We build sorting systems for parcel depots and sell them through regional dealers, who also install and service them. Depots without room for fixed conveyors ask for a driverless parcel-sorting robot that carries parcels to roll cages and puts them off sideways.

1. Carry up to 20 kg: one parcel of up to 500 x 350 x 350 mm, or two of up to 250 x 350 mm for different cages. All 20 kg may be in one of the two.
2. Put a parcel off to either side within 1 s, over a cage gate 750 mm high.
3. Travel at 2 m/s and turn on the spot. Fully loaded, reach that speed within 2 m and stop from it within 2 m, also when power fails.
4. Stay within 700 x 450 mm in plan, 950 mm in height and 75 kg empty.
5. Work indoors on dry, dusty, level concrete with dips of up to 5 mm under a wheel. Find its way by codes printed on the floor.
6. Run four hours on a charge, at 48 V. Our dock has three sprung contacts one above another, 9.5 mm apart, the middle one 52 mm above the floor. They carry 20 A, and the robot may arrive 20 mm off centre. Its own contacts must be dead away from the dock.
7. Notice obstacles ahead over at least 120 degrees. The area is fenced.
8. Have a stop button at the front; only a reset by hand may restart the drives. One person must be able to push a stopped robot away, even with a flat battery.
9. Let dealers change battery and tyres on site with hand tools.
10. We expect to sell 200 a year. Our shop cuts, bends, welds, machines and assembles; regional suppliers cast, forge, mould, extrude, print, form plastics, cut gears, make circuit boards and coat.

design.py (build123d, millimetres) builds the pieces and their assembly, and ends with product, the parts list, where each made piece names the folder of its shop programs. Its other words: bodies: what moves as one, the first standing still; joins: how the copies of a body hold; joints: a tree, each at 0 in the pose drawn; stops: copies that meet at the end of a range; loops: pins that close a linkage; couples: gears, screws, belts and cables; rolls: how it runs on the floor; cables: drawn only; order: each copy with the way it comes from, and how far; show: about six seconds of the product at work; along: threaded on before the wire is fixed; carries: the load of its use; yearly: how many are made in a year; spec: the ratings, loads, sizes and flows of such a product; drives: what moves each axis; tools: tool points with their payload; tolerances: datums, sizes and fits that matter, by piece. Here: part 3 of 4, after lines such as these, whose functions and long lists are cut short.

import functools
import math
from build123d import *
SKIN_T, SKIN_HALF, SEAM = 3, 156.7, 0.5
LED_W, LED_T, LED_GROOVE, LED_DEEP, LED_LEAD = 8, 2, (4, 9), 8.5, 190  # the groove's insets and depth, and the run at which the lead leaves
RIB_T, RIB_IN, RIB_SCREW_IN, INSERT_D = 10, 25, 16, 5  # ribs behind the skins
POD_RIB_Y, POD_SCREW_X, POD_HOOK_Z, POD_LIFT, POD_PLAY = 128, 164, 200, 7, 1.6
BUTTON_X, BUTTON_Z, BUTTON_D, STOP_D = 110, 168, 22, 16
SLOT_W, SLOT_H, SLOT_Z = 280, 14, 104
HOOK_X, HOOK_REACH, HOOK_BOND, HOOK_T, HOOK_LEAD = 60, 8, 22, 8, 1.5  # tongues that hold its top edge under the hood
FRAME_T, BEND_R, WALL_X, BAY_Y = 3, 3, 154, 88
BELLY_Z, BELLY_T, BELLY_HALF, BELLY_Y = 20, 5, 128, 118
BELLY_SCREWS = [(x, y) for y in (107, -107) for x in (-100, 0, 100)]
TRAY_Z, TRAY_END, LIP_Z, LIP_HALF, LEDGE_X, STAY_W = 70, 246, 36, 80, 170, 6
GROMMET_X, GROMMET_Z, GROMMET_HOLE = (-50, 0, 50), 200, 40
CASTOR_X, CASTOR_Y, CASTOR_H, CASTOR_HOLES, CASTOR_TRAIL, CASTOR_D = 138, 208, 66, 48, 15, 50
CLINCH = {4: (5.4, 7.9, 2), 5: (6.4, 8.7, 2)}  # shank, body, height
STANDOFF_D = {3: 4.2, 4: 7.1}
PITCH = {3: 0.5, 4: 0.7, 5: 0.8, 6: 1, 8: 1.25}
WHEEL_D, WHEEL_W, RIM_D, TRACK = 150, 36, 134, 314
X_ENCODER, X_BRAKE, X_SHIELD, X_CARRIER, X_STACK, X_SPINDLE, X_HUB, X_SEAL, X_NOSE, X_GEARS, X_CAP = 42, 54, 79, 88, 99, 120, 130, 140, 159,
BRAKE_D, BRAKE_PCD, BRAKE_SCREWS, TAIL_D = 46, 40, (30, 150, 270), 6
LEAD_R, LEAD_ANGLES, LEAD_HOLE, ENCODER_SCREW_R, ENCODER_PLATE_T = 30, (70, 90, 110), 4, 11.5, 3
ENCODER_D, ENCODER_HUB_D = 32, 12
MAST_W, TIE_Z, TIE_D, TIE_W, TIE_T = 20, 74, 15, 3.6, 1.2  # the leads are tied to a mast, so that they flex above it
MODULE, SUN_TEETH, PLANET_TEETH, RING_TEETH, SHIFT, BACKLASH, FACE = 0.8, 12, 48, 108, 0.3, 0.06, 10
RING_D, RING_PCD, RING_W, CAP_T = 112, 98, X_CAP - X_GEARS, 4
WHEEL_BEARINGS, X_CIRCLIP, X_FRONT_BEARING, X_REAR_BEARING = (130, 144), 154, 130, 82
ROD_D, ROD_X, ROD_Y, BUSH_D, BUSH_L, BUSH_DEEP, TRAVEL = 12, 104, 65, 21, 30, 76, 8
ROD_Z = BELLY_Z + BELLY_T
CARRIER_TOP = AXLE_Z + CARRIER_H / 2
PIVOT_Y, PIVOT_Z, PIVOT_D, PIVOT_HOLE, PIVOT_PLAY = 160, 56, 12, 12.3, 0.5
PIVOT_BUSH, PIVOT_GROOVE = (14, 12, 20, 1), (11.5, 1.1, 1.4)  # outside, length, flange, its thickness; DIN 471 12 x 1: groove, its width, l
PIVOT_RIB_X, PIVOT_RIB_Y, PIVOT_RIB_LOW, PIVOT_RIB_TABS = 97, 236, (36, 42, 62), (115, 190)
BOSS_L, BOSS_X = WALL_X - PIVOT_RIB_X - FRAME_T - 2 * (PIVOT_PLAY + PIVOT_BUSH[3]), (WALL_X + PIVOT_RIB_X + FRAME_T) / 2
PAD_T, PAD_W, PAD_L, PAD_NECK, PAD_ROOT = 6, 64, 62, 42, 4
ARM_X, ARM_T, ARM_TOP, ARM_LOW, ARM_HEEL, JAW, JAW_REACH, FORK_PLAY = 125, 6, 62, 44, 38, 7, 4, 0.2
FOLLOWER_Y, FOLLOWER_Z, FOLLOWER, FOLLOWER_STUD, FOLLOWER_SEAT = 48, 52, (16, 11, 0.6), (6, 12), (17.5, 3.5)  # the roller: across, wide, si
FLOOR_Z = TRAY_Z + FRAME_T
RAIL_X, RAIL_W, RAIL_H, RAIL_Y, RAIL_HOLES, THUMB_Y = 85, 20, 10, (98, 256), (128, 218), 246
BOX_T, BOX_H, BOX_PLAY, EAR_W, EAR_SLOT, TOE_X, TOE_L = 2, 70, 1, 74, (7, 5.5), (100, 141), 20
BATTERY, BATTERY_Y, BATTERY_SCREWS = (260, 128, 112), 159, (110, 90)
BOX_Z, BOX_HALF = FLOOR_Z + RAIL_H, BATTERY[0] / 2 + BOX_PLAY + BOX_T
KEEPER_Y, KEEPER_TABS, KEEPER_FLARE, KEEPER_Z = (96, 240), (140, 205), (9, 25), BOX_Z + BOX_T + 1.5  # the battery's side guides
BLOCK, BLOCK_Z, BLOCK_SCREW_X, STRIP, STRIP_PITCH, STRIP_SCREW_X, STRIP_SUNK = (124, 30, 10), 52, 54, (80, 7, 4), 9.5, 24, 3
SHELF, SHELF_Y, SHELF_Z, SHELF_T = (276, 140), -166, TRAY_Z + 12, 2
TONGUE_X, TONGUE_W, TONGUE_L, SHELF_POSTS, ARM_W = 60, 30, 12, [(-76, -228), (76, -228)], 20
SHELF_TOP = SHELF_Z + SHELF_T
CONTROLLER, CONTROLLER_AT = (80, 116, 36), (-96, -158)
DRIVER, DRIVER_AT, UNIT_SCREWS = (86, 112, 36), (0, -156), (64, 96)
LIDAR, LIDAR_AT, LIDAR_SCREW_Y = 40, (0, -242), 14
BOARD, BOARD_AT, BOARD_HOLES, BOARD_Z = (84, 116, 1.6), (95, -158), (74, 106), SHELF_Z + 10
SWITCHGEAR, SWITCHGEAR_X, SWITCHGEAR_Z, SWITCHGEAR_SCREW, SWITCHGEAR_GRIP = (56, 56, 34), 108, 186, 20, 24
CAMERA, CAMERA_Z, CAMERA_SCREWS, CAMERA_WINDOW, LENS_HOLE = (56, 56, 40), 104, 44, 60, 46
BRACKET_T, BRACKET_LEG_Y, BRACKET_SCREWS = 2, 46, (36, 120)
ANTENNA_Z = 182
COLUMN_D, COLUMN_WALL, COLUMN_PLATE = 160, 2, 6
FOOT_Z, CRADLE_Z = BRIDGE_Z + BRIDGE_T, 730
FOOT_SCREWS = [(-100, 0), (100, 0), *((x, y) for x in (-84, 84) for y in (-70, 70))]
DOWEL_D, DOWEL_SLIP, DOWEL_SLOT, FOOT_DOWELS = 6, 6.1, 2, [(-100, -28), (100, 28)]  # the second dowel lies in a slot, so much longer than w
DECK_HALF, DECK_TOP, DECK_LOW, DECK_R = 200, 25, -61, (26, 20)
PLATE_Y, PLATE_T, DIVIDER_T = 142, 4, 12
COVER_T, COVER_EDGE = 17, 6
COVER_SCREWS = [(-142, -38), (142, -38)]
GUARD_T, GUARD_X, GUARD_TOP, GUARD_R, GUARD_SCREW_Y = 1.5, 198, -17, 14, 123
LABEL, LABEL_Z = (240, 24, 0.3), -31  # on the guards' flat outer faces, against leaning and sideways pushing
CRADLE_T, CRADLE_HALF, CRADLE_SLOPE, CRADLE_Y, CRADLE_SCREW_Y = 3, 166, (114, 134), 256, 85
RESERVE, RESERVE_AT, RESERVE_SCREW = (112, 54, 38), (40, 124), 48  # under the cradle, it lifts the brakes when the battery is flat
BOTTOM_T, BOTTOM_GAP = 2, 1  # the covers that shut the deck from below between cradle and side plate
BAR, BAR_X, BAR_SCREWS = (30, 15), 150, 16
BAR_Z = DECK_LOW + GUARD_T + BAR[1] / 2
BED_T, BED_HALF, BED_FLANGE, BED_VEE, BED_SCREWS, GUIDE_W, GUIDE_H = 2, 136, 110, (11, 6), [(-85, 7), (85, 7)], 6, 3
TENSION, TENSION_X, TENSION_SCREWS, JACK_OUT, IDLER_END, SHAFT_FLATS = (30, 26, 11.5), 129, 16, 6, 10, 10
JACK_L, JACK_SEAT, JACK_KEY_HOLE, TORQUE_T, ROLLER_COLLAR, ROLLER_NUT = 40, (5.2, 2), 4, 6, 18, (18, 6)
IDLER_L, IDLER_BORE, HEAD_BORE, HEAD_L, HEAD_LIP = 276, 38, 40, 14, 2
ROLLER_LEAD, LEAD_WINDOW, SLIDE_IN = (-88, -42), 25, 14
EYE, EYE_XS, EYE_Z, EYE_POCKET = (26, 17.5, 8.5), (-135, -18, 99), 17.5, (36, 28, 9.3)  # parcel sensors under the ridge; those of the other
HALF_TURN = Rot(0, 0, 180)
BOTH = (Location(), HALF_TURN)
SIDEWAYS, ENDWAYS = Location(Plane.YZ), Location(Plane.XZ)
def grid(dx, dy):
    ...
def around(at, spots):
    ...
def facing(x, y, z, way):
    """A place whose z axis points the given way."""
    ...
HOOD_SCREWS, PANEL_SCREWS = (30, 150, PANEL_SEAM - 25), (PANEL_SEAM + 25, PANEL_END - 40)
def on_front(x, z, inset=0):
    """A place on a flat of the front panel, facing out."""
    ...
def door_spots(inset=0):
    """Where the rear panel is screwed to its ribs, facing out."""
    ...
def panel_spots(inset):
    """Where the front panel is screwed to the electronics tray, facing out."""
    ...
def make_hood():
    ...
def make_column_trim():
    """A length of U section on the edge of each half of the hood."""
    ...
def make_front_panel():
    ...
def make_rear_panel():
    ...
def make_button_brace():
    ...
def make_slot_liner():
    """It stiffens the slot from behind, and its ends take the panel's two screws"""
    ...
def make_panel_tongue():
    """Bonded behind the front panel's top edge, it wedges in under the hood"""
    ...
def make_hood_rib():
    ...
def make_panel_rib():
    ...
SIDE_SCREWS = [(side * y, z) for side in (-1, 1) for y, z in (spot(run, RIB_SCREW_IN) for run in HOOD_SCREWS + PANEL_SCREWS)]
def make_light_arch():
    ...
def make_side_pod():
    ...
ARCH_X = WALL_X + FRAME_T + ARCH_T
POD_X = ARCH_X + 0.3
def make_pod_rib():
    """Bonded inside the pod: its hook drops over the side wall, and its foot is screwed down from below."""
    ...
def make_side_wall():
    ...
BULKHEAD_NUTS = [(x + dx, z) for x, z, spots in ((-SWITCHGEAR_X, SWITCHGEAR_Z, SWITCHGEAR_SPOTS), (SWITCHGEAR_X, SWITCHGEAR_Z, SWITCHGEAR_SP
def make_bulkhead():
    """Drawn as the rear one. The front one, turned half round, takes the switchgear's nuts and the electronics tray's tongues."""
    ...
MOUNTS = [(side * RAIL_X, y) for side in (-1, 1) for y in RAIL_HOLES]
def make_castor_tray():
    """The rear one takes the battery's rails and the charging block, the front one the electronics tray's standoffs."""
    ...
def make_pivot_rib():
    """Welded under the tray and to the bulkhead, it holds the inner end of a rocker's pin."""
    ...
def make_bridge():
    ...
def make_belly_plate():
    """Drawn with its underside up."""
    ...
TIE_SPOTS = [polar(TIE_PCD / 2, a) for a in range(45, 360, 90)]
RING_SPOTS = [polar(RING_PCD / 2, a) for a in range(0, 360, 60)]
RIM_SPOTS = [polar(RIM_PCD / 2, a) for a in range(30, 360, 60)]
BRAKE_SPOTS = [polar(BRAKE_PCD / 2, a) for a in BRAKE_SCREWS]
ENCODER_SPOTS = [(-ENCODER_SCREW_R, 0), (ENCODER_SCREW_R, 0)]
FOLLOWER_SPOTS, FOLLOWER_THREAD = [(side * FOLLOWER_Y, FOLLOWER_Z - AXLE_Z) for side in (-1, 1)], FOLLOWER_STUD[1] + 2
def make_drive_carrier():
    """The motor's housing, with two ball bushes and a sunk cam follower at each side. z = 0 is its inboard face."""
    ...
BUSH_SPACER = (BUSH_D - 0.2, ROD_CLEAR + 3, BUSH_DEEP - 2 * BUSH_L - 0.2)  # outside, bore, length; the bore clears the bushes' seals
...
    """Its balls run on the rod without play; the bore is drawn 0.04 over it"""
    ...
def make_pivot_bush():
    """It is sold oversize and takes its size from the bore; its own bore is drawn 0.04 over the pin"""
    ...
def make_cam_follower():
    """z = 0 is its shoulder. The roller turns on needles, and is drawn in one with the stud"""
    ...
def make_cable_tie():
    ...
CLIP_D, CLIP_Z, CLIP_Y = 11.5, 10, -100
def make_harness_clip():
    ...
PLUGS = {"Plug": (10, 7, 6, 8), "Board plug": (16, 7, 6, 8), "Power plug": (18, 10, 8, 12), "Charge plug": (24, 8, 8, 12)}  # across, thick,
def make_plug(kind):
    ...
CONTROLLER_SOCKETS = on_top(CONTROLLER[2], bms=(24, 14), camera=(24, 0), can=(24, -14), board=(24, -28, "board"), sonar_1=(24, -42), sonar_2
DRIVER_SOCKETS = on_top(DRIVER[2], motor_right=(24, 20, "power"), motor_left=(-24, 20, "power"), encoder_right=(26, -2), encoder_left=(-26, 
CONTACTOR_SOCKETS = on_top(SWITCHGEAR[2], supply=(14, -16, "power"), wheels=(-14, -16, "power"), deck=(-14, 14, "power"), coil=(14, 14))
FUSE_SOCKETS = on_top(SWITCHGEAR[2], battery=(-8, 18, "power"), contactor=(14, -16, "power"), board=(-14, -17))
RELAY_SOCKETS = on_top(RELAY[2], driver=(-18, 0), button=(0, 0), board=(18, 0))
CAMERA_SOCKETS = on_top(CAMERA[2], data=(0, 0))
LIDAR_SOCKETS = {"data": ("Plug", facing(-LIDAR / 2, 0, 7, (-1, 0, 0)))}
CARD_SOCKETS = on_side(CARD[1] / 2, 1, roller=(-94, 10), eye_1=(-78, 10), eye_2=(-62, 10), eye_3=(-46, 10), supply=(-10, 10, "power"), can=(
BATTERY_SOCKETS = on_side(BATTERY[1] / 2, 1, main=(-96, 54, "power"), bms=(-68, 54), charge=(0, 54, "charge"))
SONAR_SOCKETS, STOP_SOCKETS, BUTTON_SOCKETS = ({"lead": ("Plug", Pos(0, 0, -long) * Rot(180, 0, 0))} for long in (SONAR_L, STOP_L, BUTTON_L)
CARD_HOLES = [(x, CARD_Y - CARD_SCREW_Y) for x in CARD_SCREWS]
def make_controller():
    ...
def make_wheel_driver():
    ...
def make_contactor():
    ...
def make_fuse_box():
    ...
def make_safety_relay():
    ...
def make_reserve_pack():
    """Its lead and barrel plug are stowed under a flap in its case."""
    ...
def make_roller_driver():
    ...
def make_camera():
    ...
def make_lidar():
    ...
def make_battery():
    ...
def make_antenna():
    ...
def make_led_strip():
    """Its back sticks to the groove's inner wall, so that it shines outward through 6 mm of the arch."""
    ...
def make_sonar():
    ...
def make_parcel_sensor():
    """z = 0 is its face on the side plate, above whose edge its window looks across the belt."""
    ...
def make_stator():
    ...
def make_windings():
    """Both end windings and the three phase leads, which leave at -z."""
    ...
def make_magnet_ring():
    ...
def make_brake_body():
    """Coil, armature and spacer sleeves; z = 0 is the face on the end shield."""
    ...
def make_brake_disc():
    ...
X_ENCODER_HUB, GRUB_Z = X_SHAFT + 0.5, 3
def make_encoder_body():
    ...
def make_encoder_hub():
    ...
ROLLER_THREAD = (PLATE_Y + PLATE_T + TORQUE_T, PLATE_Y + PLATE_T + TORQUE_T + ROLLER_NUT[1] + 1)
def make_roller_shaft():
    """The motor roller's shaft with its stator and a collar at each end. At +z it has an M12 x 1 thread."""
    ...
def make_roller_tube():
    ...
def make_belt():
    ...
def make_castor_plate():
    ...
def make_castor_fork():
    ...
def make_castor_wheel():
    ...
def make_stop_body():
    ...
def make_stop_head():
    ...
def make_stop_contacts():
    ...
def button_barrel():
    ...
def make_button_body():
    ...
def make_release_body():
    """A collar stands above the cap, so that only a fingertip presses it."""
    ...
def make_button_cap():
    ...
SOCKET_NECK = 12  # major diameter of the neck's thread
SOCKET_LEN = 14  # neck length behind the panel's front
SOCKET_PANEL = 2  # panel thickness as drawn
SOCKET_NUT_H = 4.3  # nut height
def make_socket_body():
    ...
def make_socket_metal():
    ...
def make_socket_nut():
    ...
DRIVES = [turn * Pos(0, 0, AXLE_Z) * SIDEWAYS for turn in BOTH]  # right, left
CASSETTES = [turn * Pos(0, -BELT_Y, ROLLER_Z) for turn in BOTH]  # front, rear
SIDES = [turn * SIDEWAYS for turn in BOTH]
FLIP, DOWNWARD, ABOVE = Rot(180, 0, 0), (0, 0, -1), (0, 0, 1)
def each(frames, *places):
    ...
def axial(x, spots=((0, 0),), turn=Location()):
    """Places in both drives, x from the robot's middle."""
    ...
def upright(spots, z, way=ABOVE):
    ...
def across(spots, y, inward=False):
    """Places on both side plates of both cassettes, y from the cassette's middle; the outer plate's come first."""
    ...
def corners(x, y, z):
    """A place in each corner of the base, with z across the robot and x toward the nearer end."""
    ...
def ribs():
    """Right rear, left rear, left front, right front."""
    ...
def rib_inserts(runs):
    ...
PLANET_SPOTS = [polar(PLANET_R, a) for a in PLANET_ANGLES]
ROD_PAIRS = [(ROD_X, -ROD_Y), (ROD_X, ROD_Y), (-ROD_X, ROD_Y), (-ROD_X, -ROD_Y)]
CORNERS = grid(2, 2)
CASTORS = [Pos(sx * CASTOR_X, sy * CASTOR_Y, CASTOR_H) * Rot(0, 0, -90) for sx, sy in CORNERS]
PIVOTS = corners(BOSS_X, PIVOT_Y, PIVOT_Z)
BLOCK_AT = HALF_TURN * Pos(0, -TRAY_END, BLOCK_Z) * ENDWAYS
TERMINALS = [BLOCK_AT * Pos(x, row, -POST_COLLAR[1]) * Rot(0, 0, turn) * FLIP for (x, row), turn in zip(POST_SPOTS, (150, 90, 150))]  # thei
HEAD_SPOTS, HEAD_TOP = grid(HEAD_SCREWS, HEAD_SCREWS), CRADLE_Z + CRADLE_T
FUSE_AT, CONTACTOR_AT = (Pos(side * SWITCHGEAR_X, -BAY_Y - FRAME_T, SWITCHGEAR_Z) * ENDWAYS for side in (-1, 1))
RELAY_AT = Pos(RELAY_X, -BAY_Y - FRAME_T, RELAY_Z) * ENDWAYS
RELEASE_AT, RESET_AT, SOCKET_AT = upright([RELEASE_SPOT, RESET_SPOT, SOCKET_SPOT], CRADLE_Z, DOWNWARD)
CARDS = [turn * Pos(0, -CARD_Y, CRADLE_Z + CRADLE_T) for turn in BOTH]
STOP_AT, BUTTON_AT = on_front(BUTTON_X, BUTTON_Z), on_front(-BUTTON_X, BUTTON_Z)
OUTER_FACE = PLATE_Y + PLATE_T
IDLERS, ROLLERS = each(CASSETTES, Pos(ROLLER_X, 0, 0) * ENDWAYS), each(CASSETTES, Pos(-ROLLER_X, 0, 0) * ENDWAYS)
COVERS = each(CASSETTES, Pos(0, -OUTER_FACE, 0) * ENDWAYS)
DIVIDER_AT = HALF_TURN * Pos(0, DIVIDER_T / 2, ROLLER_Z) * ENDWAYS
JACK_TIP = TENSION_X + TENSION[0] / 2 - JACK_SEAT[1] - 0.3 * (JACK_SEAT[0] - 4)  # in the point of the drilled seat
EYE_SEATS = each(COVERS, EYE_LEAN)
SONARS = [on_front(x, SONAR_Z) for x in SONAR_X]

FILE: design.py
UNITS = {
    "Controller-1": (Pos(*CONTROLLER_AT, SHELF_TOP), CONTROLLER_SOCKETS), "Wheel driver-1": (Pos(*DRIVER_AT, SHELF_TOP), DRIVER_SOCKETS), "Lidar-1": (Pos(*LIDAR_AT, SHELF_TOP), LIDAR_SOCKETS),
    "Contactor-1": (CONTACTOR_AT, CONTACTOR_SOCKETS), "Fuse box-1": (FUSE_AT, FUSE_SOCKETS), "Safety relay-1": (RELAY_AT, RELAY_SOCKETS), "Camera-1": (Pos(0, 0, CAMERA_Z), CAMERA_SOCKETS),
    "Battery-1": (Pos(0, BATTERY_Y, BOX_Z + BOX_T), BATTERY_SOCKETS), "Roller driver-1": (CARDS[0], CARD_SOCKETS),
    "Roller driver-2": (CARDS[1], {k: v for k, v in CARD_SOCKETS.items() if not k.endswith("_on")}),
    "Stop contacts-1": (STOP_AT, STOP_SOCKETS), "Button body-1": (BUTTON_AT, BUTTON_SOCKETS), "Sonar-1": (SONARS[0], SONAR_SOCKETS), "Sonar-2": (SONARS[1], SONAR_SOCKETS),
}
PLUGGED = {kind: [(unit, frame * place) for unit, (frame, sockets) in UNITS.items() for size, place in sockets.values() if size == kind] for kind in PLUGS}

PLACES = {
    "Side wall": each(SIDES, Pos(0, 0, WALL_X)),
    "Bulkhead": list(BOTH),
    "Castor tray": list(BOTH),
    "Battery guide": [Pos(0, 0, KEEPER_Z + FRAME_T / 2) * Rot(0, turn, 0) for turn in (0, 180)],
    "Pivot rib": corners(PIVOT_RIB_X + FRAME_T / 2, 0, 0),
    "Bridge": [Pos(0, 0, FOOT_Z)],
    "Bulkhead nut": [facing(x, -BAY_Y, z, (0, 1, 0)) for x, z in BULKHEAD_NUTS],
    "Belly nut": upright(BELLY_SCREWS, ROD_Z + FRAME_T),
    "Lip nut": [facing(side * BLOCK_SCREW_X, TRAY_END - FRAME_T, BLOCK_Z, (0, -1, 0)) for side in (-1, 1)],
    "Dowel": upright(FOOT_DOWELS, FOOT_Z - 6),
    "Grommet": [*(facing(x, -BAY_Y, GROMMET_Z, (0, -1, 0)) for x in GROMMET_X), facing(GROMMET_X[0], BAY_Y, GROMMET_Z, (0, 1, 0)), Pos(0, 0, CRADLE_Z)],
    "Rocker boss": PIVOTS,
    "Rocker arm": corners(ARM_X, PIVOT_Y, PIVOT_Z),
    "Castor pad": [Location(Plane((sx * CASTOR_X, sy * CASTOR_Y, CASTOR_H + PAD_T / 2), (sx, 0, 0), (0, 0, sx * sy))) for sx, sy in CORNERS],
    "Pivot bush": each(PIVOTS, Pos(0, 0, BOSS_L / 2), FLIP * Pos(0, 0, BOSS_L / 2)),
    "Pivot pin": PIVOTS,
    "Pivot circlip": each(PIVOTS, *[Rot(0, turn, 0) * Pos(0, 0, CLIP_SPAN / 2 + 0.05) for turn in (0, 180)]),
    "Castor plate": CASTORS,
    "Castor fork": CASTORS,
    "Castor wheel": each(CASTORS, facing(-CASTOR_TRAIL, 0, CASTOR_D / 2 - CASTOR_H, (0, 1, 0))),
    "Castor screw": each(CASTORS, *upright(grid(CASTOR_HOLES, CASTOR_HOLES), -2, DOWNWARD)),
    "Belly plate": [Pos(0, 0, BELLY_Z) * FLIP],
    "Belly screw": upright(BELLY_SCREWS, BELLY_Z, DOWNWARD),
    "Guide rod": upright(ROD_PAIRS, ROD_Z),
    "Rod screw": upright(ROD_PAIRS, BELLY_Z, DOWNWARD) + upright(ROD_PAIRS, FOOT_Z),
    "Droop washer": upright(ROD_PAIRS, ROD_Z),
    "Ball bush": [Pos(x, y, CARRIER_TOP - BUSH_DEEP + z) for x, y in ROD_PAIRS for z in (0, BUSH_L + BUSH_SPACER[2])],
    "Bush spacer": upright(ROD_PAIRS, CARRIER_TOP - BUSH_DEEP + BUSH_L),
    "Bump sleeve": upright(ROD_PAIRS, CARRIER_TOP),
    "Drive carrier": axial(X_CARRIER),
    "Cam follower": axial(X_SPINDLE - FOLLOWER_SEAT[1], FOLLOWER_SPOTS),
    "Stator": axial(X_STACK),
    "Windings": axial(X_STACK),
    "Magnet ring": axial(X_ROTOR_HUB),
    "Rotor hub": axial(X_ROTOR_HUB),
    "Rotor shaft": axial(X_SHAFT),
    "Brake key": each(DRIVES, facing(0, TAIL_D / 2 - KEY_DEEP, X_SHAFT + KEY_AT, (0, 1, 0))),
    "Front bearing inner": axial(X_FRONT_BEARING),
    "Front bearing outer": axial(X_FRONT_BEARING),
    "Rear bearing inner": axial(X_REAR_BEARING),
    "Rear bearing outer": axial(X_REAR_BEARING),
    "Wave washer": axial(X_WAVE),
    "End shield": axial(X_SHIELD),
    "Tie screw": axial(X_SHIELD, TIE_SPOTS, FLIP),
    "Brake": axial(X_SHIELD),
    "Brake disc": axial(X_SHIELD),
    "Encoder plate": axial(X_BRAKE - ENCODER_PLATE_T),
    "Brake screw": axial(X_BRAKE - ENCODER_PLATE_T, BRAKE_SPOTS, FLIP),
    "Encoder": axial(X_ENCODER),
    "Encoder hub": axial(X_ENCODER_HUB),
    "Hub screw": each(DRIVES, facing(0, -ENCODER_HUB_D / 2, X_ENCODER_HUB + GRUB_Z, (0, -1, 0))),
    "Encoder screw": axial(X_ENCODER, ENCODER_SPOTS, FLIP),
    "Cable tie": each(DRIVES, Pos(0, TIE_Z, X_BRAKE - ENCODER_PLATE_T / 2) * Rot(90, 0, 0)),
    "Spindle": axial(X_SPINDLE),
    "Shaft seal": axial(X_SEAL),
    "Planet pin": axial(X_NOSE, PLANET_SPOTS),
    "Planet": axial(X_GEARS, PLANET_SPOTS, Rot(0, 0, 180 / PLANET_TEETH)),
    "Planet bearing inner": axial(X_NOSE + PIN_COLLAR, PLANET_SPOTS),
    "Planet bearing outer": axial(X_NOSE + PIN_COLLAR, PLANET_SPOTS),
    "Planet circlip": axial(X_NOSE + PIN_GROOVE[1] + 0.05, PLANET_SPOTS),
    "Wheel bearing inner": each(DRIVES, *[Pos(0, 0, x) for x in WHEEL_BEARINGS]),
    "Wheel bearing outer": each(DRIVES, *[Pos(0, 0, x) for x in WHEEL_BEARINGS]),
    "Bearing spacer": axial(WHEEL_BEARINGS[1] - SPACER[2]),
    "Wheel circlip": axial(X_CIRCLIP + 0.05),
    "Wheel hub": axial(X_HUB),
    "Wheel rim": axial(X_TYRE),
    "Rim screw": axial(X_TYRE + WHEEL_W, RIM_SPOTS),
    "Tyre": axial(TRACK / 2),
    "Ring gear": axial(X_GEARS),
    "Wheel cap": axial(X_CAP),
    "Ring screw": axial(X_CAP + CAP_T, RING_SPOTS),
    "Camera bracket": [Pos(0, 0, ROD_Z)],
    "Bracket screw": upright(grid(*BRACKET_SCREWS), ROD_Z + BRACKET_T),
    "Camera screw": upright(grid(CAMERA_SCREWS, CAMERA_SCREWS), CAMERA_Z - BRACKET_T, DOWNWARD),
    "Battery rail": upright([(-RAIL_X, 0), (RAIL_X, 0)], FLOOR_Z),
    "Rail insert": upright([(-RAIL_X, THUMB_Y), (RAIL_X, THUMB_Y)], BOX_Z),
    "Mount screw": upright(MOUNTS, TRAY_Z, DOWNWARD),
    "Battery box": [Pos(0, 0, BOX_Z)],
    "Battery screw": upright(around((0, BATTERY_Y), grid(*BATTERY_SCREWS)), BOX_Z, DOWNWARD),
    "Thumb screw": upright([(-RAIL_X, THUMB_Y), (RAIL_X, THUMB_Y)], BOX_Z + BOX_T),
    "Charging block": [BLOCK_AT],
    "Charging strip": [BLOCK_AT * Pos(0, row, BLOCK[2] - STRIP_SUNK) for row in STRIP_ROWS],
    "Contact post": each([BLOCK_AT], *upright(POST_SPOTS, 0)),
    "Ring terminal": TERMINALS,
    "Terminal washer": each(TERMINALS, Pos(0, 0, TERMINAL_T)),
    "Terminal screw": each(TERMINALS, Pos(0, 0, TERMINAL_T + 1)),
    "Strip screw": each([BLOCK_AT], *upright(HOLD_SPOTS, 0, DOWNWARD)),
    "Block screw": [BLOCK_AT * Pos(side * BLOCK_SCREW_X, 0, BLOCK[2] - BLOCK_BORE[1]) for side in (-1, 1)],
    "Electronics tray": [Pos(0, 0, SHELF_Z)],
    "Tray standoff": upright(SHELF_POSTS, TRAY_Z),
    "Tray screw": upright(SHELF_POSTS, SHELF_TOP),
    "Tray nut": each(panel_spots(SKIN_T + RIB_T + SHELF_T), FLIP),
    "Board standoff": upright(BOARD_SPOTS, SHELF_Z),
    "Power board": [Pos(*BOARD_AT, BOARD_Z)],
    "Board screw": upright(BOARD_SPOTS, BOARD_Z + BOARD[2]),
    "Unit screw": upright(UNIT_SPOTS, SHELF_Z, DOWNWARD),
    "Lidar screw": upright(around(LIDAR_AT, LIDAR_SPOTS), SHELF_Z, DOWNWARD),

    "Switchgear screw": [facing(x, -BAY_Y - FRAME_T - SWITCHGEAR_GRIP, z, (0, -1, 0)) for x, z in BULKHEAD_NUTS],
    **{unit[:-2]: [UNITS[unit][0]] for unit in UNITS},
    "Roller driver": CARDS,
    **{kind: [place for _, place in plugs] for kind, plugs in PLUGGED.items()},
    "Antenna": each(SIDES, Pos(0, ANTENNA_Z, WALL_X + FRAME_T)),
    "Column foot": [Pos(0, 0, FOOT_Z)],
    "Column": [Pos(0, 0, FOOT_Z + COLUMN_PLATE)],
    "Column head": [Pos(0, 0, CRADLE_Z - COLUMN_PLATE)],
    "Column washer": upright(FOOT_SCREWS, FOOT_Z + COLUMN_PLATE),
    "Column screw": upright(FOOT_SCREWS, FOOT_Z + COLUMN_PLATE + 1.6),
    "Cradle": [Pos(0, 0, CRADLE_Z)],
    "Head washer": upright(HEAD_SPOTS, HEAD_TOP),
    "Head lock washer": upright(HEAD_SPOTS, HEAD_TOP + 1.6),
    "Head screw": upright(HEAD_SPOTS, HEAD_TOP + 3.2),
    "Harness clip": [Pos(0, CLIP_Y, HEAD_TOP)],
    "Driver washer": upright(CARD_SPOTS, CRADLE_Z, DOWNWARD),
    "Driver lock washer": upright(CARD_SPOTS, CRADLE_Z - 0.8, DOWNWARD),
    "Driver screw": upright(CARD_SPOTS, CRADLE_Z - 2, DOWNWARD),
    "Release body": [RELEASE_AT],
    "Release cap": [RELEASE_AT],
    "Release nut": [RELEASE_AT * Pos(0, 0, -CRADLE_T - 3)],
    "Reset body": [RESET_AT],
    "Reset cap": [RESET_AT],
    "Reset nut": [RESET_AT * Pos(0, 0, -CRADLE_T - 3)],
    "Socket body": [SOCKET_AT],
    "Socket pins": [SOCKET_AT],
    "Socket nut": [SOCKET_AT * Pos(0, 0, SOCKET_PANEL - CRADLE_T)],
    "Reserve pack": [facing(*RESERVE_AT, CRADLE_Z, DOWNWARD)],
    "Reserve nut": upright(RESERVE_SPOTS, CRADLE_Z + CRADLE_T),
    "Reserve screw": upright(RESERVE_SPOTS, CRADLE_Z - SWITCHGEAR_GRIP, DOWNWARD),
    "Cradle screw": upright(CRADLE_SCREWS, CRADLE_Z + CRADLE_H - CRADLE_T, DOWNWARD),
    "Side plate": each(CASSETTES, Pos(0, -PLATE_Y, 0) * ENDWAYS, Pos(0, OUTER_FACE, 0) * ENDWAYS),
    "Plate nut": across(COVER_SCREWS, PLATE_Y, True),
    "Lead grommet": each(CASSETTES, facing(ROLLER_LEAD[0], -PLATE_Y, ROLLER_LEAD[1], (0, -1, 0))),
    "Slider bed": CASSETTES,
    "Bed nut": across(BED_SCREWS, PLATE_Y - BED_T, True),
    "Bed screw": across(BED_SCREWS, OUTER_FACE),
    "Cross bar": each(CASSETTES, Pos(-BAR_X, 0, BAR_Z), Pos(BAR_X, 0, BAR_Z)),
    "Bar screw": across(BAR_SPOTS, OUTER_FACE),
    "Guard": each(CASSETTES, HALF_TURN, Location()),
    "Warning label": each(CASSETTES, *[turn * facing(GUARD_X, 0, LABEL_Z, (1, 0, 0)) for turn in (HALF_TURN, Location())]),
    "Bottom cover": each(CASSETTES, Pos(0, 0, DECK_LOW - BOTTOM_T)),
    "Guard screw": each(CASSETTES, *[facing(x, y, DECK_LOW - BOTTOM_T * (y < 0), DOWNWARD) for x, y in grid(2 * BAR_X, 2 * GUARD_SCREW_Y)]),
    "Tension block": across([(TENSION_X, 0)], OUTER_FACE),
    "Tension screw": across(TENSION_SPOTS[2:], PLATE_Y, True),
    "Jacking screw": each(CASSETTES, *[facing(JACK_TIP + JACK_L, side * JACK_Y, 0, (1, 0, 0)) for side in (-1, 1)]),
    "Torque plate": each(ROLLERS, Pos(0, 0, OUTER_FACE)),
    "Torque screw": each(CASSETTES, *[facing(x, -PLATE_Y, z, (0, 1, 0)) for x, z in TENSION_SPOTS[:2]]),
    "Roller shaft": ROLLERS,
    "Roller tube": ROLLERS,
    "Roller nut": each(ROLLERS, Pos(0, 0, ROLLER_THREAD[0]) * Rot(0, 0, 30)),
    "Idler shaft": IDLERS,
    "Idler tube": IDLERS,
    "Idler head": each(IDLERS, Pos(0, 0, IDLER_L / 2), FLIP * Pos(0, 0, IDLER_L / 2)),
    "Idler bearing inner": each(IDLERS, Pos(0, 0, IDLER_BEARING), FLIP * Pos(0, 0, IDLER_BEARING)),
    "Idler bearing outer": each(IDLERS, Pos(0, 0, IDLER_BEARING), FLIP * Pos(0, 0, IDLER_BEARING)),
    "Belt": each(CASSETTES, ENDWAYS),
    "Divider": [DIVIDER_AT],
    "Divider screw": each([DIVIDER_AT], *upright(COVER_SCREWS, DIVIDER_T - DIVIDER_BORE[1])),
    "Parcel sensor": each(EYE_SEATS, *[Pos(x, EYE_Z) for x in EYE_XS]),
    "Sensor washer": each(EYE_SEATS, *upright(EYE_SPOTS, EYE[2])),
    "Sensor screw": each(EYE_SEATS, *upright(EYE_SPOTS, EYE[2] + 0.5)),
    "End cover": COVERS,
    "Cover screw": each(COVERS, *upright(COVER_SCREWS, COVER_T - COVER_BORE[1])),
    "Hood": list(BOTH),
    "Column trim": list(BOTH),
    "Hood rib": ribs(),
    "Hood insert": rib_inserts(HOOD_SCREWS),
    "Rear panel": [Location()],
    "Front panel": [Location()],
    "Panel rib": ribs(),
    "Panel insert": rib_inserts(PANEL_SCREWS),
    "Door insert": door_spots(SKIN_T),
    "Door screw": door_spots(),
    "Button brace": [on_front(0, BUTTON_Z, SKIN_T + RIB_T)],
    "Slot liner": [on_front(0, SLOT_Z, SKIN_T + RIB_T)],
    "Panel tongue": each([HALF_TURN], *[Pos(side * HOOK_X - RIB_T / 2, 0, 0) * SIDEWAYS for side in (-1, 1)]),
    "Panel screw": panel_spots(SKIN_T),
    "Sonar": SONARS,
    "Stop body": [STOP_AT],
    "Stop head": [STOP_AT],
    "Stop nut": [STOP_AT * Pos(0, 0, -SKIN_T - 4)],
    "Button cap": [BUTTON_AT],
    "Button nut": [BUTTON_AT * Pos(0, 0, -SKIN_T - 3)],
    "Light arch": each(SIDES, Pos(0, 0, WALL_X + FRAME_T)),
    "LED strip": each(SIDES, Pos(0, 0, ARCH_X - (LED_DEEP + LED_W) / 2)),
    "Arch washer": each(SIDES, *upright(SIDE_SCREWS, ARCH_X)),
    "Arch screw": each(SIDES, *upright(SIDE_SCREWS, ARCH_X + 0.8)),
    "Side pod": each(SIDES, Pos(0, 0, POD_X)),
    "Pod rib": each(BOTH, Pos(0, -POD_RIB_Y, 0) * ENDWAYS, Pos(0, POD_RIB_Y, 0) * ENDWAYS),
    "Pod insert": each(BOTH, *upright([(POD_SCREW_X, -POD_RIB_Y), (POD_SCREW_X, POD_RIB_Y)], FLOOR_Z, DOWNWARD)),
    "Pod screw": each(BOTH, *upright([(POD_SCREW_X, -POD_RIB_Y), (POD_SCREW_X, POD_RIB_Y)], TRAY_Z, DOWNWARD)),
}

# Screws without a locknut or lock washer go in with medium thread locking; in and beside plastics, and on the jacking screws, a nylon patch takes its place
SCREWS = {
    "Castor screw": ("ISO7380", 6, 8), "Belly screw": ("ISO10642", 5, 12), "Rod screw": ("ISO7380", 5, 16), "Tie screw": ("ISO4762", 4, 50), "Brake screw": ("ISO4762", 3, 35),
    "Hub screw": ("ISO4026", 3, 3), "Encoder screw": ("ISO4762", 3, 12), "Ring screw": ("ISO10642", 4, 25), "Bracket screw": ("ISO7380", 4, 6), "Camera screw": ("ISO7380", 3, 8), "Mount screw": ("ISO7380", 4, 12),
    "Battery screw": ("ISO7380", 5, 10), "Strip screw": ("ISO7380", 3, 10), "Terminal screw": ("ISO4762", 3, 16), "Block screw": ("ISO4762", 4, 12), "Board screw": ("ISO7380", 3, 8), "Unit screw": ("ISO7380", 4, 8),
    "Lidar screw": ("ISO7380", 3, 8), "Switchgear screw": ("ISO4762", 4, 30), "Column screw": ("ISO4762", 8, 16), "Head screw": ("ISO4762", 6, 12), "Driver screw": ("ISO4762", 4, 12), "Cradle screw": ("ISO7380", 5, 16),
    "Bed screw": ("ISO7380", 4, 8), "Bar screw": ("ISO7380", 5, 12), "Guard screw": ("ISO7380", 5, 12), "Tension screw": ("ISO7380", 4, 12), "Jacking screw": ("ISO4026", 5, JACK_L),
    "Torque screw": ("ISO7380", 4, 10), "Divider screw": ("ISO4762", 4, 12), "Cover screw": ("ISO4762", 4, 12), "Door screw": ("ISO7380", 4, 10), "Arch screw": ("ISO7380", 4, 25), "Pod screw": ("ISO7380", 4, 10),
    "Rim screw": ("ISO4762", 4, 45), "Tray screw": ("ISO7380", 4, 10), "Panel screw": ("ISO7380", 4, 16), "Sensor screw": ("ISO7380", 3, 12),
    "Reserve screw": ("ISO4762", 4, 30),
}


def placed(name, piece=None):
    piece = piece or make_screw(*SCREWS[name])
    return [place * piece for place in PLACES[name]]


if __name__ == "__main__":
    assembly = Compound(children=[
        *placed("Side wall", make_side_wall()),  # Side wall
        *placed("Bulkhead", make_bulkhead()),  # Bulkhead
        *placed("Castor tray", make_castor_tray()),  # Castor tray
        *placed("Battery guide", make_battery_guide()),  # Battery guide
        *placed("Pivot rib", make_pivot_rib()),  # Pivot rib
        *placed("Bridge", make_bridge()),  # Bridge
        *placed("Belly nut", make_clinch_nut(5)),  # Belly nut
        *placed("Bulkhead nut", make_clinch_nut(4)),  # Bulkhead nut
        *placed("Lip nut", make_clinch_nut(4)),  # Lip nut
        *placed("Dowel", make_dowel()),  # Dowel
        *placed("Grommet", make_grommet(GROMMET_HOLE, 33, FRAME_T, 46, 2.5)),  # Grommet
        *placed("Rocker boss", make_rocker_boss()),  # Rocker boss
        *placed("Rocker arm", make_rocker_arm()),  # Rocker arm
        *placed("Castor pad", make_castor_pad()),  # Castor pad
        *placed("Pivot bush", make_pivot_bush()),  # Pivot bush
        *placed("Pivot pin", make_pivot_pin()),  # Pivot pin
        *placed("Pivot circlip", make_circlip(PIVOT_GROOVE[0], 1, 1.8, 3.3, 3.3, 1.7)),  # Pivot circlip
        *placed("Castor plate", make_castor_plate()),  # Castor plate
        *placed("Castor fork", make_castor_fork()),  # Castor fork
        *placed("Castor wheel", make_castor_wheel()),  # Castor wheel
        *placed("Castor screw"),  # Castor screw
        *placed("Belly plate", make_belly_plate()),  # Belly plate
        *placed("Belly screw"),  # Belly screw
        *placed("Guide rod", make_guide_rod()),  # Guide rod
        *placed("Rod screw"),  # Rod screw
        *placed("Droop washer", make_droop_washer()),  # Droop washer
        *placed("Ball bush", make_ball_bush()),  # Ball bush
        *placed("Bush spacer", make_bush_spacer()),  # Bush spacer
        *placed("Bump sleeve", make_bump_sleeve()),  # Bump sleeve
        *placed("Drive carrier", make_drive_carrier()),  # Drive carrier
        *placed("Cam follower", make_cam_follower()),  # Cam follower
        *placed("Stator", make_stator()),  # Stator
        *placed("Windings", make_windings()),  # Windings
        *placed("Magnet ring", make_magnet_ring()),  # Magnet ring
        *placed("Rotor hub", make_rotor_hub()),  # Rotor hub
        *placed("Rotor shaft", make_rotor_shaft()),  # Rotor shaft
        *placed("Brake key", make_key()),  # Brake key
        *placed("Front bearing inner", make_inner_ring("6001")),  # Front bearing inner
        *placed("Front bearing outer", make_outer_ring("6001")),  # Front bearing outer
        *placed("Rear bearing inner", make_inner_ring("6000")),  # Rear bearing inner
        *placed("Rear bearing outer", make_outer_ring("6000")),  # Rear bearing outer
        *placed("Wave washer", make_wave_washer()),  # Wave washer
        *placed("End shield", make_end_shield()),  # End shield
        *placed("Tie screw"),  # Tie screw
        *placed("Brake", make_brake_body()),  # Brake
        *placed("Brake disc", make_brake_disc()),  # Brake disc
        *placed("Encoder plate", make_encoder_plate()),  # Encoder plate
        *placed("Brake screw"),  # Brake screw
        *placed("Encoder", make_encoder_body()),  # Encoder
        *placed("Encoder hub", make_encoder_hub()),  # Encoder hub
        *placed("Hub screw"),  # Hub screw
        *placed("Encoder screw"),  # Encoder screw
        *placed("Cable tie", make_cable_tie()),  # Cable tie
        *placed("Spindle", make_spindle()),  # Spindle
        *placed("Shaft seal", make_seal()),  # Shaft seal
        *placed("Planet pin", make_planet_pin()),  # Planet pin
        *placed("Planet", make_planet()),  # Planet
        *placed("Planet bearing inner", make_inner_ring("608")),  # Planet bearing inner
        *placed("Planet bearing outer", make_outer_ring("608")),  # Planet bearing outer
        *placed("Planet circlip", make_circlip(PIN_GROOVE[0], 0.8, 1.5, 3.2, 1.8, 1.2)),  # Planet circlip
        *placed("Wheel bearing inner", make_inner_ring("61812")),  # Wheel bearing inner
        *placed("Wheel bearing outer", make_outer_ring("61812")),  # Wheel bearing outer
        *placed("Bearing spacer", make_bearing_spacer()),  # Bearing spacer
        *placed("Wheel circlip", make_circlip(SPINDLE_GROOVE[0], 2, 5.8, 7.4, 6.3, 2.5)),  # Wheel circlip
        *placed("Wheel hub", make_wheel_hub()),  # Wheel hub
        *placed("Wheel rim", make_wheel_rim()),  # Wheel rim
        *placed("Rim screw"),  # Rim screw
        *placed("Tyre", make_tyre()),  # Tyre
        *placed("Ring gear", make_ring_gear()),  # Ring gear
        *placed("Wheel cap", make_wheel_cap()),  # Wheel cap
        *placed("Ring screw"),  # Ring screw
        *placed("Camera bracket", make_camera_bracket()),  # Camera bracket
        *placed("Bracket screw"),  # Bracket screw
        *placed("Camera screw"),  # Camera screw
        *placed("Battery rail", make_battery_rail()),  # Battery rail
        *placed("Rail insert", make_insert()),  # Rail insert
        *placed("Mount screw"),  # Mount screw
        *placed("Battery box", make_battery_box()),  # Battery box
        *placed("Battery screw"),  # Battery screw
        *placed("Thumb screw", make_thumb_screw()),  # Thumb screw
        *placed("Charging block", make_charging_block()),  # Charging block
        *placed("Charging strip", make_charging_strip()),  # Charging strip
        *placed("Contact post", make_contact_post()),  # Contact post
        *placed("Ring terminal", make_ring_terminal()),  # Ring terminal
        *placed("Terminal washer", make_lock_washer(3.1, 5.6, 1)),  # Terminal washer
        *placed("Terminal screw"),  # Terminal screw
        *placed("Strip screw"),  # Strip screw
        *placed("Block screw"),  # Block screw
        *placed("Electronics tray", make_electronics_tray()),  # Electronics tray
        *placed("Tray standoff", ring(STANDOFF_D[4], 4, SHELF_Z - TRAY_Z)),  # Tray standoff
        *placed("Tray screw"),  # Tray screw
        *placed("Tray nut", make_clinch_nut(4)),  # Tray nut
        *placed("Board standoff", ring(STANDOFF_D[3], 3, BOARD_Z - SHELF_Z)),  # Board standoff
        *placed("Power board", make_power_board()),  # Power board
        *placed("Board screw"),  # Board screw
        *placed("Unit screw"),  # Unit screw
        *placed("Lidar screw"),  # Lidar screw
        *placed("Switchgear screw"),  # Switchgear screw
        *placed("Controller", make_controller()),  # Controller
        *placed("Wheel driver", make_wheel_driver()),  # Wheel driver
        *placed("Lidar", make_lidar()),  # Lidar
        *placed("Contactor", make_contactor()),  # Contactor
        *placed("Fuse box", make_fuse_box()),  # Fuse box
        *placed("Safety relay", make_safety_relay()),  # Safety relay
        *placed("Camera", make_camera()),  # Camera
        *placed("Battery", make_battery()),  # Battery
        *placed("Roller driver", make_roller_driver()),  # Roller driver
        *placed("Plug", make_plug("Plug")),  # Plug
        *placed("Board plug", make_plug("Board plug")),  # Board plug
        *placed("Power plug", make_plug("Power plug")),  # Power plug
        *placed("Charge plug", make_plug("Charge plug")),  # Charge plug
        *placed("Antenna", make_antenna()),  # Antenna
        *placed("Column foot", make_column_foot()),  # Column foot
        *placed("Column", make_column()),  # Column
        *placed("Column head", make_column_head()),  # Column head
        *placed("Column washer", ring(16, 8.4, 1.6)),  # Column washer
        *placed("Column screw"),  # Column screw
        *placed("Cradle", make_cradle()),  # Cradle
        *placed("Head washer", ring(12, 6.4, 1.6)),  # Head washer
        *placed("Head lock washer", make_lock_washer(6.1, 9.9, 1.6)),  # Head lock washer
        *placed("Head screw"),  # Head screw
        *placed("Harness clip", make_harness_clip()),  # Harness clip
        *placed("Driver washer", ring(9, 4.3, 0.8)),  # Driver washer
        *placed("Driver lock washer", make_lock_washer(4.1, 7, 1.2)),  # Driver lock washer
        *placed("Driver screw"),  # Driver screw
        *placed("Release body", make_release_body()),  # Release body
        *placed("Release cap", make_button_cap()),  # Release cap
        *placed("Release nut", make_nut(22, 25, 3)),  # Release nut
        *placed("Reset body", button_barrel()),  # Reset body
        *placed("Reset cap", make_button_cap()),  # Reset cap
        *placed("Reset nut", make_nut(22, 25, 3)),  # Reset nut
        *placed("Socket body", make_socket_body()),  # Socket body
        *placed("Socket pins", make_socket_metal()),  # Socket pins
        *placed("Socket nut", make_socket_nut()),  # Socket nut
        *placed("Reserve pack", make_reserve_pack()),  # Reserve pack
        *placed("Reserve nut", make_clinch_nut(4)),  # Reserve nut
        *placed("Reserve screw"),  # Reserve screw
        *placed("Cradle screw"),  # Cradle screw
        *placed("Side plate", make_side_plate()),  # Side plate
        *placed("Plate nut", make_clinch_nut(4)),  # Plate nut
        *placed("Lead grommet", make_grommet(LEAD_WINDOW, 20, PLATE_T, 29, 1.5)),  # Lead grommet
        *placed("Slider bed", make_slider_bed()),  # Slider bed
        *placed("Bed nut", make_clinch_nut(4)),  # Bed nut
        *placed("Bed screw"),  # Bed screw
        *placed("Cross bar", make_cross_bar()),  # Cross bar
        *placed("Bar screw"),  # Bar screw
        *placed("Guard", make_guard()),  # Guard
        *placed("Bottom cover", make_bottom_cover()),  # Bottom cover
        *placed("Guard screw"),  # Guard screw
        *placed("Warning label", make_warning_label()),  # Warning label
        *placed("Tension block", make_tension_block()),  # Tension block
        *placed("Tension screw"),  # Tension screw
        *placed("Jacking screw"),  # Jacking screw
        *placed("Torque plate", make_torque_plate()),  # Torque plate
        *placed("Torque screw"),  # Torque screw
        *placed("Roller shaft", make_roller_shaft()),  # Roller shaft
        *placed("Roller tube", make_roller_tube()),  # Roller tube
        *placed("Roller nut", make_nut(12, *ROLLER_NUT)),  # Roller nut
        *placed("Idler shaft", make_idler_shaft()),  # Idler shaft
        *placed("Idler tube", make_idler_tube()),  # Idler tube
        *placed("Idler head", make_idler_head()),  # Idler head
        *placed("Idler bearing inner", make_inner_ring("6001")),  # Idler bearing inner
        *placed("Idler bearing outer", make_outer_ring("6001")),  # Idler bearing outer
        *placed("Belt", make_belt()),  # Belt
        *placed("Divider", make_divider()),  # Divider
        *placed("Divider screw"),  # Divider screw
        *placed("Parcel sensor", make_parcel_sensor()),  # Parcel sensor
        *placed("Sensor washer", ring(7, 3.2, 0.5)),  # Sensor washer
        *placed("Sensor screw"),  # Sensor screw
        *placed("End cover", make_end_cover()),  # End cover
        *placed("Cover screw"),  # Cover screw
        *placed("Hood", make_hood()),  # Hood
        *placed("Column trim", make_column_trim()),  # Column trim
        *placed("Hood rib", make_hood_rib()),  # Hood rib
        *placed("Hood insert", make_insert()),  # Hood insert
        *placed("Rear panel", make_rear_panel()),  # Rear panel
        *placed("Front panel", make_front_panel()),  # Front panel
        *placed("Panel rib", make_panel_rib()),  # Panel rib
        *placed("Panel insert", make_insert()),  # Panel insert
        *placed("Door insert", make_insert()),  # Door insert
        *placed("Door screw"),  # Door screw
        *placed("Button brace", make_button_brace()),  # Button brace
        *placed("Slot liner", make_slot_liner()),  # Slot liner
        *placed("Panel tongue", make_panel_tongue()),  # Panel tongue
        *placed("Panel screw"),  # Panel screw
        *placed("Sonar", make_sonar()),  # Sonar
        *placed("Stop body", make_stop_body()),  # Stop body
        *placed("Stop head", make_stop_head()),  # Stop head
        *placed("Stop nut", ring(20, 16, 4)),  # Stop nut
        *placed("Stop contacts", make_stop_contacts()),  # Stop contacts
        *placed("Button body", make_button_body()),  # Button body
        *placed("Button cap", make_button_cap()),  # Button cap
        *placed("Button nut", make_nut(22, 25, 3)),  # Button nut
        *placed("Light arch", make_light_arch()),  # Light arch
        *placed("LED strip", make_led_strip()),  # LED strip
        *placed("Arch washer", ring(9, 4.3, 0.8)),  # Arch washer
        *placed("Arch screw"),  # Arch screw
        *placed("Side pod", make_side_pod()),  # Side pod
        *placed("Pod rib", make_pod_rib()),  # Pod rib
        *placed("Pod insert", make_insert()),  # Pod insert
        *placed("Pod screw"),  # Pod screw
    ])


# ---------------------------------------------------------------- the product
RIGHT, LEFT, FRONT, REAR = 0, 1, 0, 1


def copies(*names, half=None):
    """The names of all copies, or of those that belong to one drive, cassette or side."""
    found = []
    for name in names:
        count = len(PLACES[name])
        found += [f"{name}-{k + 1}" for k in (range(count) if half is None else range(half * count // 2, (half + 1) * count // 2))]
    return found


def place_of(copy):
    name, _, number = copy.rpartition("-")
    return PLACES[name][int(number) - 1]


def point(place, *at):
    return [round(v, 3) for v in (place * Pos(*at or (0, 0, 0))).position]


def way(place, *along):
    return [round(b - a, 3) for a, b in zip(place.position, (place * Pos(*along or (0, 0, 1))).position)]


def made(name, material, finish, **more):
    return {name: {"folder": name.lower().replace(" ", "_"), "material": material, "finish": finish, **more}}


def unit(bought, **parts):
    """The parts of one bought unit, each as (material, finish, grams) or (material, finish, grams, threads)."""
    return {name.replace("_", " "): {"bought": bought, **dict(zip(("material", "finish", "grams", "threads"), data))} for name, data in parts.items()}


def thread(d, start, end, male=False, pitch=None):
    return {"male": male, "d": d, "pitch": pitch or PITCH[d], "from": list(start), "to": list(end)}


def blind(d, spots, deep=8):
    return [thread(d, (x, y, 0), (x, y, deep)) for x, y in spots]


STEEL, ALUMINIUM, SHEET_ALUMINIUM, ACETAL = "mild steel S235", "aluminium 6061-T6", "aluminium 5052-H32", "acetal (POM)"
BLACK, FRAME_GREY = "#0c0c0e paint", "dark grey paint"
PIECES = {
    **made("Side wall", STEEL, FRAME_GREY), **made("Bulkhead", STEEL, FRAME_GREY), **made("Castor tray", STEEL, FRAME_GREY), **made("Bridge", STEEL, FRAME_GREY),
    **made("Belly plate", STEEL, "zinc steel"), **made("Guide rod", "hardened shaft steel", "ground steel"), **made("Droop washer", "rubber NBR", "black rubber"),
    **made("Bump sleeve", ACETAL, "white plastic"), **made("Pivot rib", STEEL, FRAME_GREY),
    **made("Drive carrier", ALUMINIUM, "aluminium"), **made("Bush spacer", ALUMINIUM, "aluminium"), **made("Spindle", "aluminium 7075-T6", "aluminium"), **made("End shield", "steel C45", "blackened steel"),
    **made("Rotor shaft", "alloy steel 42CrMo4", "steel"), **made("Rotor hub", ALUMINIUM, "aluminium"), **made("Encoder plate", STEEL, "zinc steel"),
    **made("Planet pin", "alloy steel 42CrMo4", "steel"), **made("Planet", "case-hardening steel 16MnCr5", "steel"), **made("Ring gear", "alloy steel 42CrMo4", "steel"),
    **made("Wheel hub", ALUMINIUM, "aluminium"), **made("Wheel cap", SHEET_ALUMINIUM, "aluminium"), **made("Bearing spacer", ALUMINIUM, "aluminium"), **made("Tyre", "TPU", "dark grey rubber"),
    **made("Camera bracket", STEEL, "zinc steel"), **made("Battery rail", ACETAL, "black plastic"), **made("Battery box", STEEL, FRAME_GREY),
    **made("Charging block", ACETAL, "black plastic"), **made("Charging strip", "copper", "nickel"), **made("Contact post", "brass C360", "tin"),
    **made("Electronics tray", SHEET_ALUMINIUM, "aluminium"), **made("Power board", "FR4", "green plastic"),
    **made("Column foot", STEEL, BLACK), **made("Column", STEEL, BLACK), **made("Column head", STEEL, BLACK), **made("Cradle", SHEET_ALUMINIUM, BLACK),
    **made("Side plate", SHEET_ALUMINIUM, BLACK), **made("Slider bed", "stainless steel 304", "stainless steel"), **made("Cross bar", ALUMINIUM, "aluminium"),
    **made("Guard", "steel DC01", "#e8c020 paint"), **made("Tension block", STEEL, "zinc steel"), **made("Torque plate", STEEL, "zinc steel"),
    **made("Idler shaft", "steel C45", "blackened steel"), **made("Idler tube", ALUMINIUM, "aluminium"), **made("Idler head", ALUMINIUM, "aluminium"),
    **made("Divider", ACETAL, "black plastic"), **made("End cover", "ABS", BLACK),
    **made("Hood", "ABS", BLACK), **made("Front panel", "ABS", BLACK), **made("Rear panel", "ABS", BLACK),
    **made("Hood rib", "ABS", "black plastic"), **made("Panel rib", "ABS", "black plastic"), **made("Slot liner", "ABS", "grey plastic"), **made("Button brace", "ABS", "black plastic"),
    **made("Light arch", "acrylic", "#ffffff plastic"), **made("Side pod", "ABS", "#3f9be6 paint"), **made("Pod rib", "ABS", "black plastic"),
    **made("Battery guide", STEEL, FRAME_GREY), **made("Wheel rim", ALUMINIUM, "aluminium"), **made("Panel tongue", "ABS", "black plastic"),
    **made("Rocker boss", STEEL, FRAME_GREY), **made("Rocker arm", "structural steel S355", FRAME_GREY), **made("Castor pad", STEEL, FRAME_GREY), **made("Pivot pin", "hardened shaft steel", "ground steel"),
    **made("Bottom cover", SHEET_ALUMINIUM, BLACK),
    **{name: {"bought": f"{standard} M{d}x{length}"} for name, (standard, d, length) in SCREWS.items()},
    **{name: {"bought": bought} for name, bought in {
        "Belly nut": "CLINCH M5", "Plate nut": "CLINCH M4", "Dowel": "ISO2338 6x12", "Column washer": "ISO7089 M8",
        "Arch washer": "ISO7089 M4", "Driver washer": "ISO7089 M4", "Tray standoff": "STANDOFF M4x12", "Board standoff": "STANDOFF M3x10", "Hood insert": "INSERT M4x8", "Panel insert": "INSERT M4x8",
        "Pod insert": "INSERT M4x8", "Rail insert": "INSERT M4x8", "Door insert": "INSERT M4x8", "Lip nut": "CLINCH M4", "Head washer": "ISO7089 M6", "Bulkhead nut": "CLINCH M4", "Tray nut": "CLINCH M4", "Reserve nut": "CLINCH M4",
        "Roller nut": "ISO4035 M12x1", "Sensor washer": "ISO7089 M3"}.items()},
    **{f"{use} bearing {part}": {"bought": f"BEARING {number}"} for use, number in (("Front", 6001), ("Rear", 6000), ("Planet", 608), ("Idler", 6001)) for part in ("inner", "outer")},
    **unit("sealed ball bearing 61812-2RS C3, 60 x 78 x 10, 11.4 kN", Wheel_bearing_inner=("bearing steel", "ground steel", 43), Wheel_bearing_outer=("bearing steel", "ground steel", 60)),
    **unit("linear ball bush 12 x 21 x 30, standard, 410 N", Ball_bush=("bearing steel", "ground steel", 32)),
    **unit("flanged composite bush 12 x 14 x 12, flange 20", Pivot_bush=("mild steel strip with sintered bronze and PTFE lining", "tin-plated steel", 4.9)),
    **unit("shaft circlip DIN 471 12 x 1, groove 11.5 x 1.1", Pivot_circlip=("spring steel", "blackened spring steel", 0.5)),
    **unit("sealed cam follower 16 x 11, stud M6 x 12, hex socket, 1.9 kN", Cam_follower=("bearing steel", "ground steel", 18, [thread(FOLLOWER_STUD[0], (0, 0, 0), (0, 0, -FOLLOWER_STUD[1]), True)])),
    **unit("self-clinching nut M4, hardened, for stainless sheet to 90 HRB, hole 5.4", Bed_nut=("precipitation-hardened stainless steel", "stainless steel", 0.65, [thread(4, (0, 0, CLINCH[4][2]), (0, 0, -0.9))])),
    **unit("rubber edge trim, U section 10 x 6 for a 3 mm panel, 267 long", Column_trim=("rubber EPDM", "black rubber", 13)),
    **unit("spring lock washer M3, DIN 7980, square section, 3.1 x 5.6 x 1", Terminal_washer=("zinc steel", "zinc steel", 0.1)),
    **unit("spring lock washer M4, DIN 7980, square section, 4.1 x 7 x 1.2", Driver_lock_washer=("zinc steel", "zinc steel", 0.2)),
    **unit("spring lock washer M6, DIN 7980, square section, 6.1 x 9.9 x 1.6", Head_lock_washer=("zinc steel", "zinc steel", 0.6)),
    "Wave washer": {"bought": "wave spring washer for bearing 6000, 25.6 x 21.4 x 0.3, 40 N", "material": "spring steel", "finish": "bright steel", "grams": 0.4, "flexible": True},
    "Cable tie": {"bought": "cable tie 3.6 x 140, nylon, 180 N", "material": "pa66", "finish": "white plastic", "grams": 0.7, "flexible": True},
    **unit("adhesive nylon cable clamp 25 x 25, for a bundle of 11", Harness_clip=("pa66", "white plastic", 3)),
    **unit("rubber grommet for a 25 mm hole, 25 x 20, rim 29, 4 mm panel", Lead_grommet=("rubber", "black rubber", 2)),
    **unit("shaft circlip DIN 471 60 x 2, groove 57 x 2.15", Wheel_circlip=("spring steel", "blackened spring steel", 13.3)),
    **unit("shaft circlip DIN 471 8 x 0.8, groove 7.6 x 0.9", Planet_circlip=("spring steel", "blackened spring steel", 0.24)),
    **unit("rotary shaft seal 12 x 22 x 7, type A, nbr", Shaft_seal=("rubber", "black rubber", 4.1)),
    **unit("round-ended parallel key 2 x 2 x 6 to DIN 6885", Brake_key=("steel C45", "steel", 0.18)),
    **unit("knurled thumb screw M4 x 10, with collar, head 16 x 9.5", Thumb_screw=("steel", "zinc steel", 8, [thread(4, (0, 0, 0), (0, 0, -10), True)])),
    **unit("rubber grommet for a 40 mm hole, 40 x 33, 3 mm panel", Grommet=("rubber", "black rubber", 6)),
    **unit("insulated ring terminal M3, 2.5 mm2, 27 A", Ring_terminal=("copper, tinned", "tin", 0.7)),
    **unit("keyed locking signal plug, up to 8 poles, 5 A", Plug=("PA6", "white plastic", 2)),
    **unit("keyed locking signal plug, 10 poles, 5 A", Board_plug=("PA6", "white plastic", 3)),
    **unit("keyed locking power plug, up to 3 poles, 40 A", Power_plug=("PA6", "orange plastic", 8)),
    **unit("keyed locking charge plug, two 30 A poles and a pilot", Charge_plug=("PA6", "yellow plastic", 9)),
    **unit("frameless torque motor 70 x 10, bore 40, 0.75 N m, 48 V 7.2 A", Stator=("laminated silicon steel", "steel", 89), Windings=("copper, potted", "copper", 106), Magnet_ring=("steel ring with neodymium magnets", "nickel", 72)),
    **unit("spring-applied brake 0.5 N m, 24 V 7 W, bore 6, body 46 x 25", Brake=(STEEL, "zinc steel", 177), Brake_disc=("steel hub, aluminium disc with linings", "black linings", 13)),
    **unit("modular incremental encoder 2500 lines with commutation tracks, bore 6, 5 V", Encoder=("PC", "black plastic", 12),
           Encoder_hub=("aluminium", "aluminium", 3, [thread(3, (0, -ENCODER_HUB_D / 2, GRUB_Z), (0, -TAIL_D / 2, GRUB_Z))])),
    **unit("motor roller 50 x 280, 48 V 100 W, direct drive, 2.5 N m, Hall sensors, threaded shaft with side lead",
           Roller_shaft=("steel, copper", "steel", 900, [thread(12, (0, 0, ROLLER_THREAD[0]), (0, 0, ROLLER_THREAD[1]), True, 1)]), Roller_tube=("steel, magnets", "zinc steel", 800)),
    **unit("endless conveyor belt, PVC on polyester, 280 x 838 x 2, with guide strip", Belt=("polyester fabric, PVC-coated", "#d2d2d5 rubber", 580)),  # stretched 0.4 % as fitted
    **unit("swivel castor for guided vehicles, plate 60 x 60, polyurethane wheel 50 x 20, height 66, trail 15, 80 kg", Castor_plate=("zinc steel", "zinc steel", 86), Castor_fork=("zinc steel", "zinc steel", 93), Castor_wheel=("polyurethane on nylon", "black rubber", 45)),
    **unit("emergency stop button 16 mm, 30 mm low head, twist release, 3 NC, 5 A, with socket", Stop_body=("PA6", "black plastic", 5, [thread(16, (0, 0, -9.5), (0, 0, -0.5), True, 1)]), Stop_head=("PA6", "#c8323c plastic", 5),
           Stop_nut=("PA6", "grey plastic", 1.5, [thread(16, (0, 0, 0), (0, 0, 4), pitch=1)]), Stop_contacts=("PA6", "grey plastic", 5)),

    **unit("panel push button 22 mm, latching, 5 A, blue cap lit 24 V, with socket", Button_body=("aluminium", "#2a6fb8 paint", 20, [thread(22, (0, 0, 0), (0, 0, -16), True, 1)]), Button_cap=("PC", "#6db8f5 plastic", 2),
           Button_nut=("nickel brass", "nickel", 5, [thread(22, (0, 0, 0), (0, 0, 3), pitch=1)])),
    **unit("panel push button 22 mm, momentary, with guard collar, changeover contact, 24 V 5 A", Release_body=("aluminium", "black paint", 20, [thread(22, (0, 0, 0), (0, 0, -16), True, 1)]), Release_cap=("PC", "black plastic", 2),
           Release_nut=("nickel brass", "nickel", 5, [thread(22, (0, 0, 0), (0, 0, 3), pitch=1)])),
    **unit("panel push button 22 mm, momentary, 1 NO, 24 V 5 A", Reset_body=("aluminium", "black paint", 20, [thread(22, (0, 0, 0), (0, 0, -16), True, 1)]), Reset_cap=("PC", "blue plastic", 2),
           Reset_nut=("nickel brass", "nickel", 5, [thread(22, (0, 0, 0), (0, 0, 3), pitch=1)])),
    **unit("DC barrel socket, panel 5.5 x 2.5, M12, 24 V 5 A", Socket_body=("pa6, glass-filled", "black plastic", 2, [thread(SOCKET_NECK, (0, 0, -SOCKET_LEN), (0, 0, 0), True, 1)]),
           Socket_pins=("brass, nickel-plated", "nickel", 0.55), Socket_nut=("brass, nickel-plated", "nickel", 2.1, [thread(SOCKET_NECK, (0, 0, -SOCKET_PANEL - SOCKET_NUT_H), (0, 0, -SOCKET_PANEL), pitch=1)])),
    **unit("LiFePO4 battery pack 48 V 15 Ah, 15 cells, 40 A, with BMS, protection, thermistor, handle and switched 20 A charging port", Battery=("steel case", "#27496b paint", 7600, blind(5, grid(*BATTERY_SCREWS), 10))),
    **unit("fanless vehicle controller 24 V 12 W with inertial sensor, CAN and Wi-Fi", Controller=("aluminium", "black paint", 520, blind(4, grid(*UNIT_SCREWS)))),
    **unit("two-channel servo drive 48 V, 2 x 10 A, 25 A peak, CAN, with safe torque off, 24 V logic supply, brake chopper and resistor", Wheel_driver=("aluminium", "aluminium", 480, blind(4, grid(*UNIT_SCREWS)))),
    **unit("motor roller drive 48 V, 4 A, 8 A peak, CAN, with three sensor inputs and a 24 V 0.2 A sensor supply", Roller_driver=("aluminium", "dark grey paint", 260, blind(4, CARD_HOLES, 10))),
    **unit("DC contactor 60 V 60 A, coil 24 V 3 W, with precharge and mirror contact", Contactor=("PBT", "black plastic", 220)),
    **unit("two-channel safety relay 24 V 2 W, 6 A, with cross-fault detection, feedback loop and monitored reset", Safety_relay=("PA6", "yellow plastic", 110)),
    **unit("fuse box with 25 A 58 V main fuse and 5 A branch", Fuse_box=("PBT", "grey plastic", 110)),
    **unit("reserve pack of nine lithium primary cells CR123A, 24 V 1 A under load, 20 Wh, fused, with stowed 150 mm lead and 5.5 x 2.5 barrel plug", Reserve_pack=("ABS", "black plastic", 230)),
    **unit("adhesive warning label 240 x 24, laminated: do not lean on the deck, do not push it sideways", Warning_label=("PVC", "white plastic", 2.4)),
    **unit("floor code camera with ring light, 24 V 3 W", Camera=("aluminium", "black paint", 170, blind(3, grid(CAMERA_SCREWS, CAMERA_SCREWS)))),
    **unit("2D lidar sensor 5 V 1 W, 12 m", Lidar=("PC", "black plastic", 47, blind(3, LIDAR_SPOTS, 7))),
    **unit("ultrasonic sensor 40 kHz, 15 mm barrel, 5 V, with socket", Sonar=("aluminium", "dark grey paint", 6)),
    **unit("flat class 1 laser sensor with background suppression, range 280 mm, 24 V", Parcel_sensor=("PBT", "black plastic", 6)),
    **unit("adhesive Wi-Fi antenna 2.4 and 5 GHz, for metal", Antenna=("ABS", "black plastic", 15)),
    "LED strip": {"bought": "adhesive addressable RGB LED strip 24 V 5 W, 8 wide", "material": "silicone", "finish": "white plastic", "grams": 25},
}


def pairs(first, second, how):
    """Joins each copy of the first piece to its own copy of the second."""
    a, b = copies(first), copies(second)
    return [[copy, b[k * len(b) // len(a)], how] for k, copy in enumerate(a)]


JOINS = [
    *[[wall, part, "weld"] for wall in copies("Side wall") for part in copies("Bulkhead", "Castor tray", "Bridge")],  # MIG fillets
    *pairs("Castor tray", "Bulkhead", "weld"), *pairs("Battery guide", "Side wall", "weld"), *pairs("Bulkhead", "Bridge", "weld"), *pairs("Column foot", "Column", "weld"), *pairs("Column head", "Column", "weld"),
    *[[rib, f"{sheet}-{1 if sy > 0 else 2}", "weld"] for rib, (_, sy) in zip(copies("Pivot rib"), CORNERS) for sheet in ("Castor tray", "Bulkhead")],
    *pairs("Rocker arm", "Rocker boss", "weld"), *pairs("Castor pad", "Rocker boss", "weld"), *pairs("Bump sleeve", "Drive carrier", "rests"),
    *[[grommet, sheet, "snap"] for grommet, sheet in zip(copies("Grommet"), ["Bulkhead-2"] * 3 + ["Bulkhead-1", "Cradle-1"])],
    *[[grommet, plate, "snap"] for grommet, plate in zip(copies("Lead grommet"), copies("Side plate")[::2])],
    *[[f"{kind}-{k + 1}", holder, "press"] for kind, plugs in PLUGGED.items() for k, (holder, _) in enumerate(plugs)],  # pushed in by hand, and held by their latches
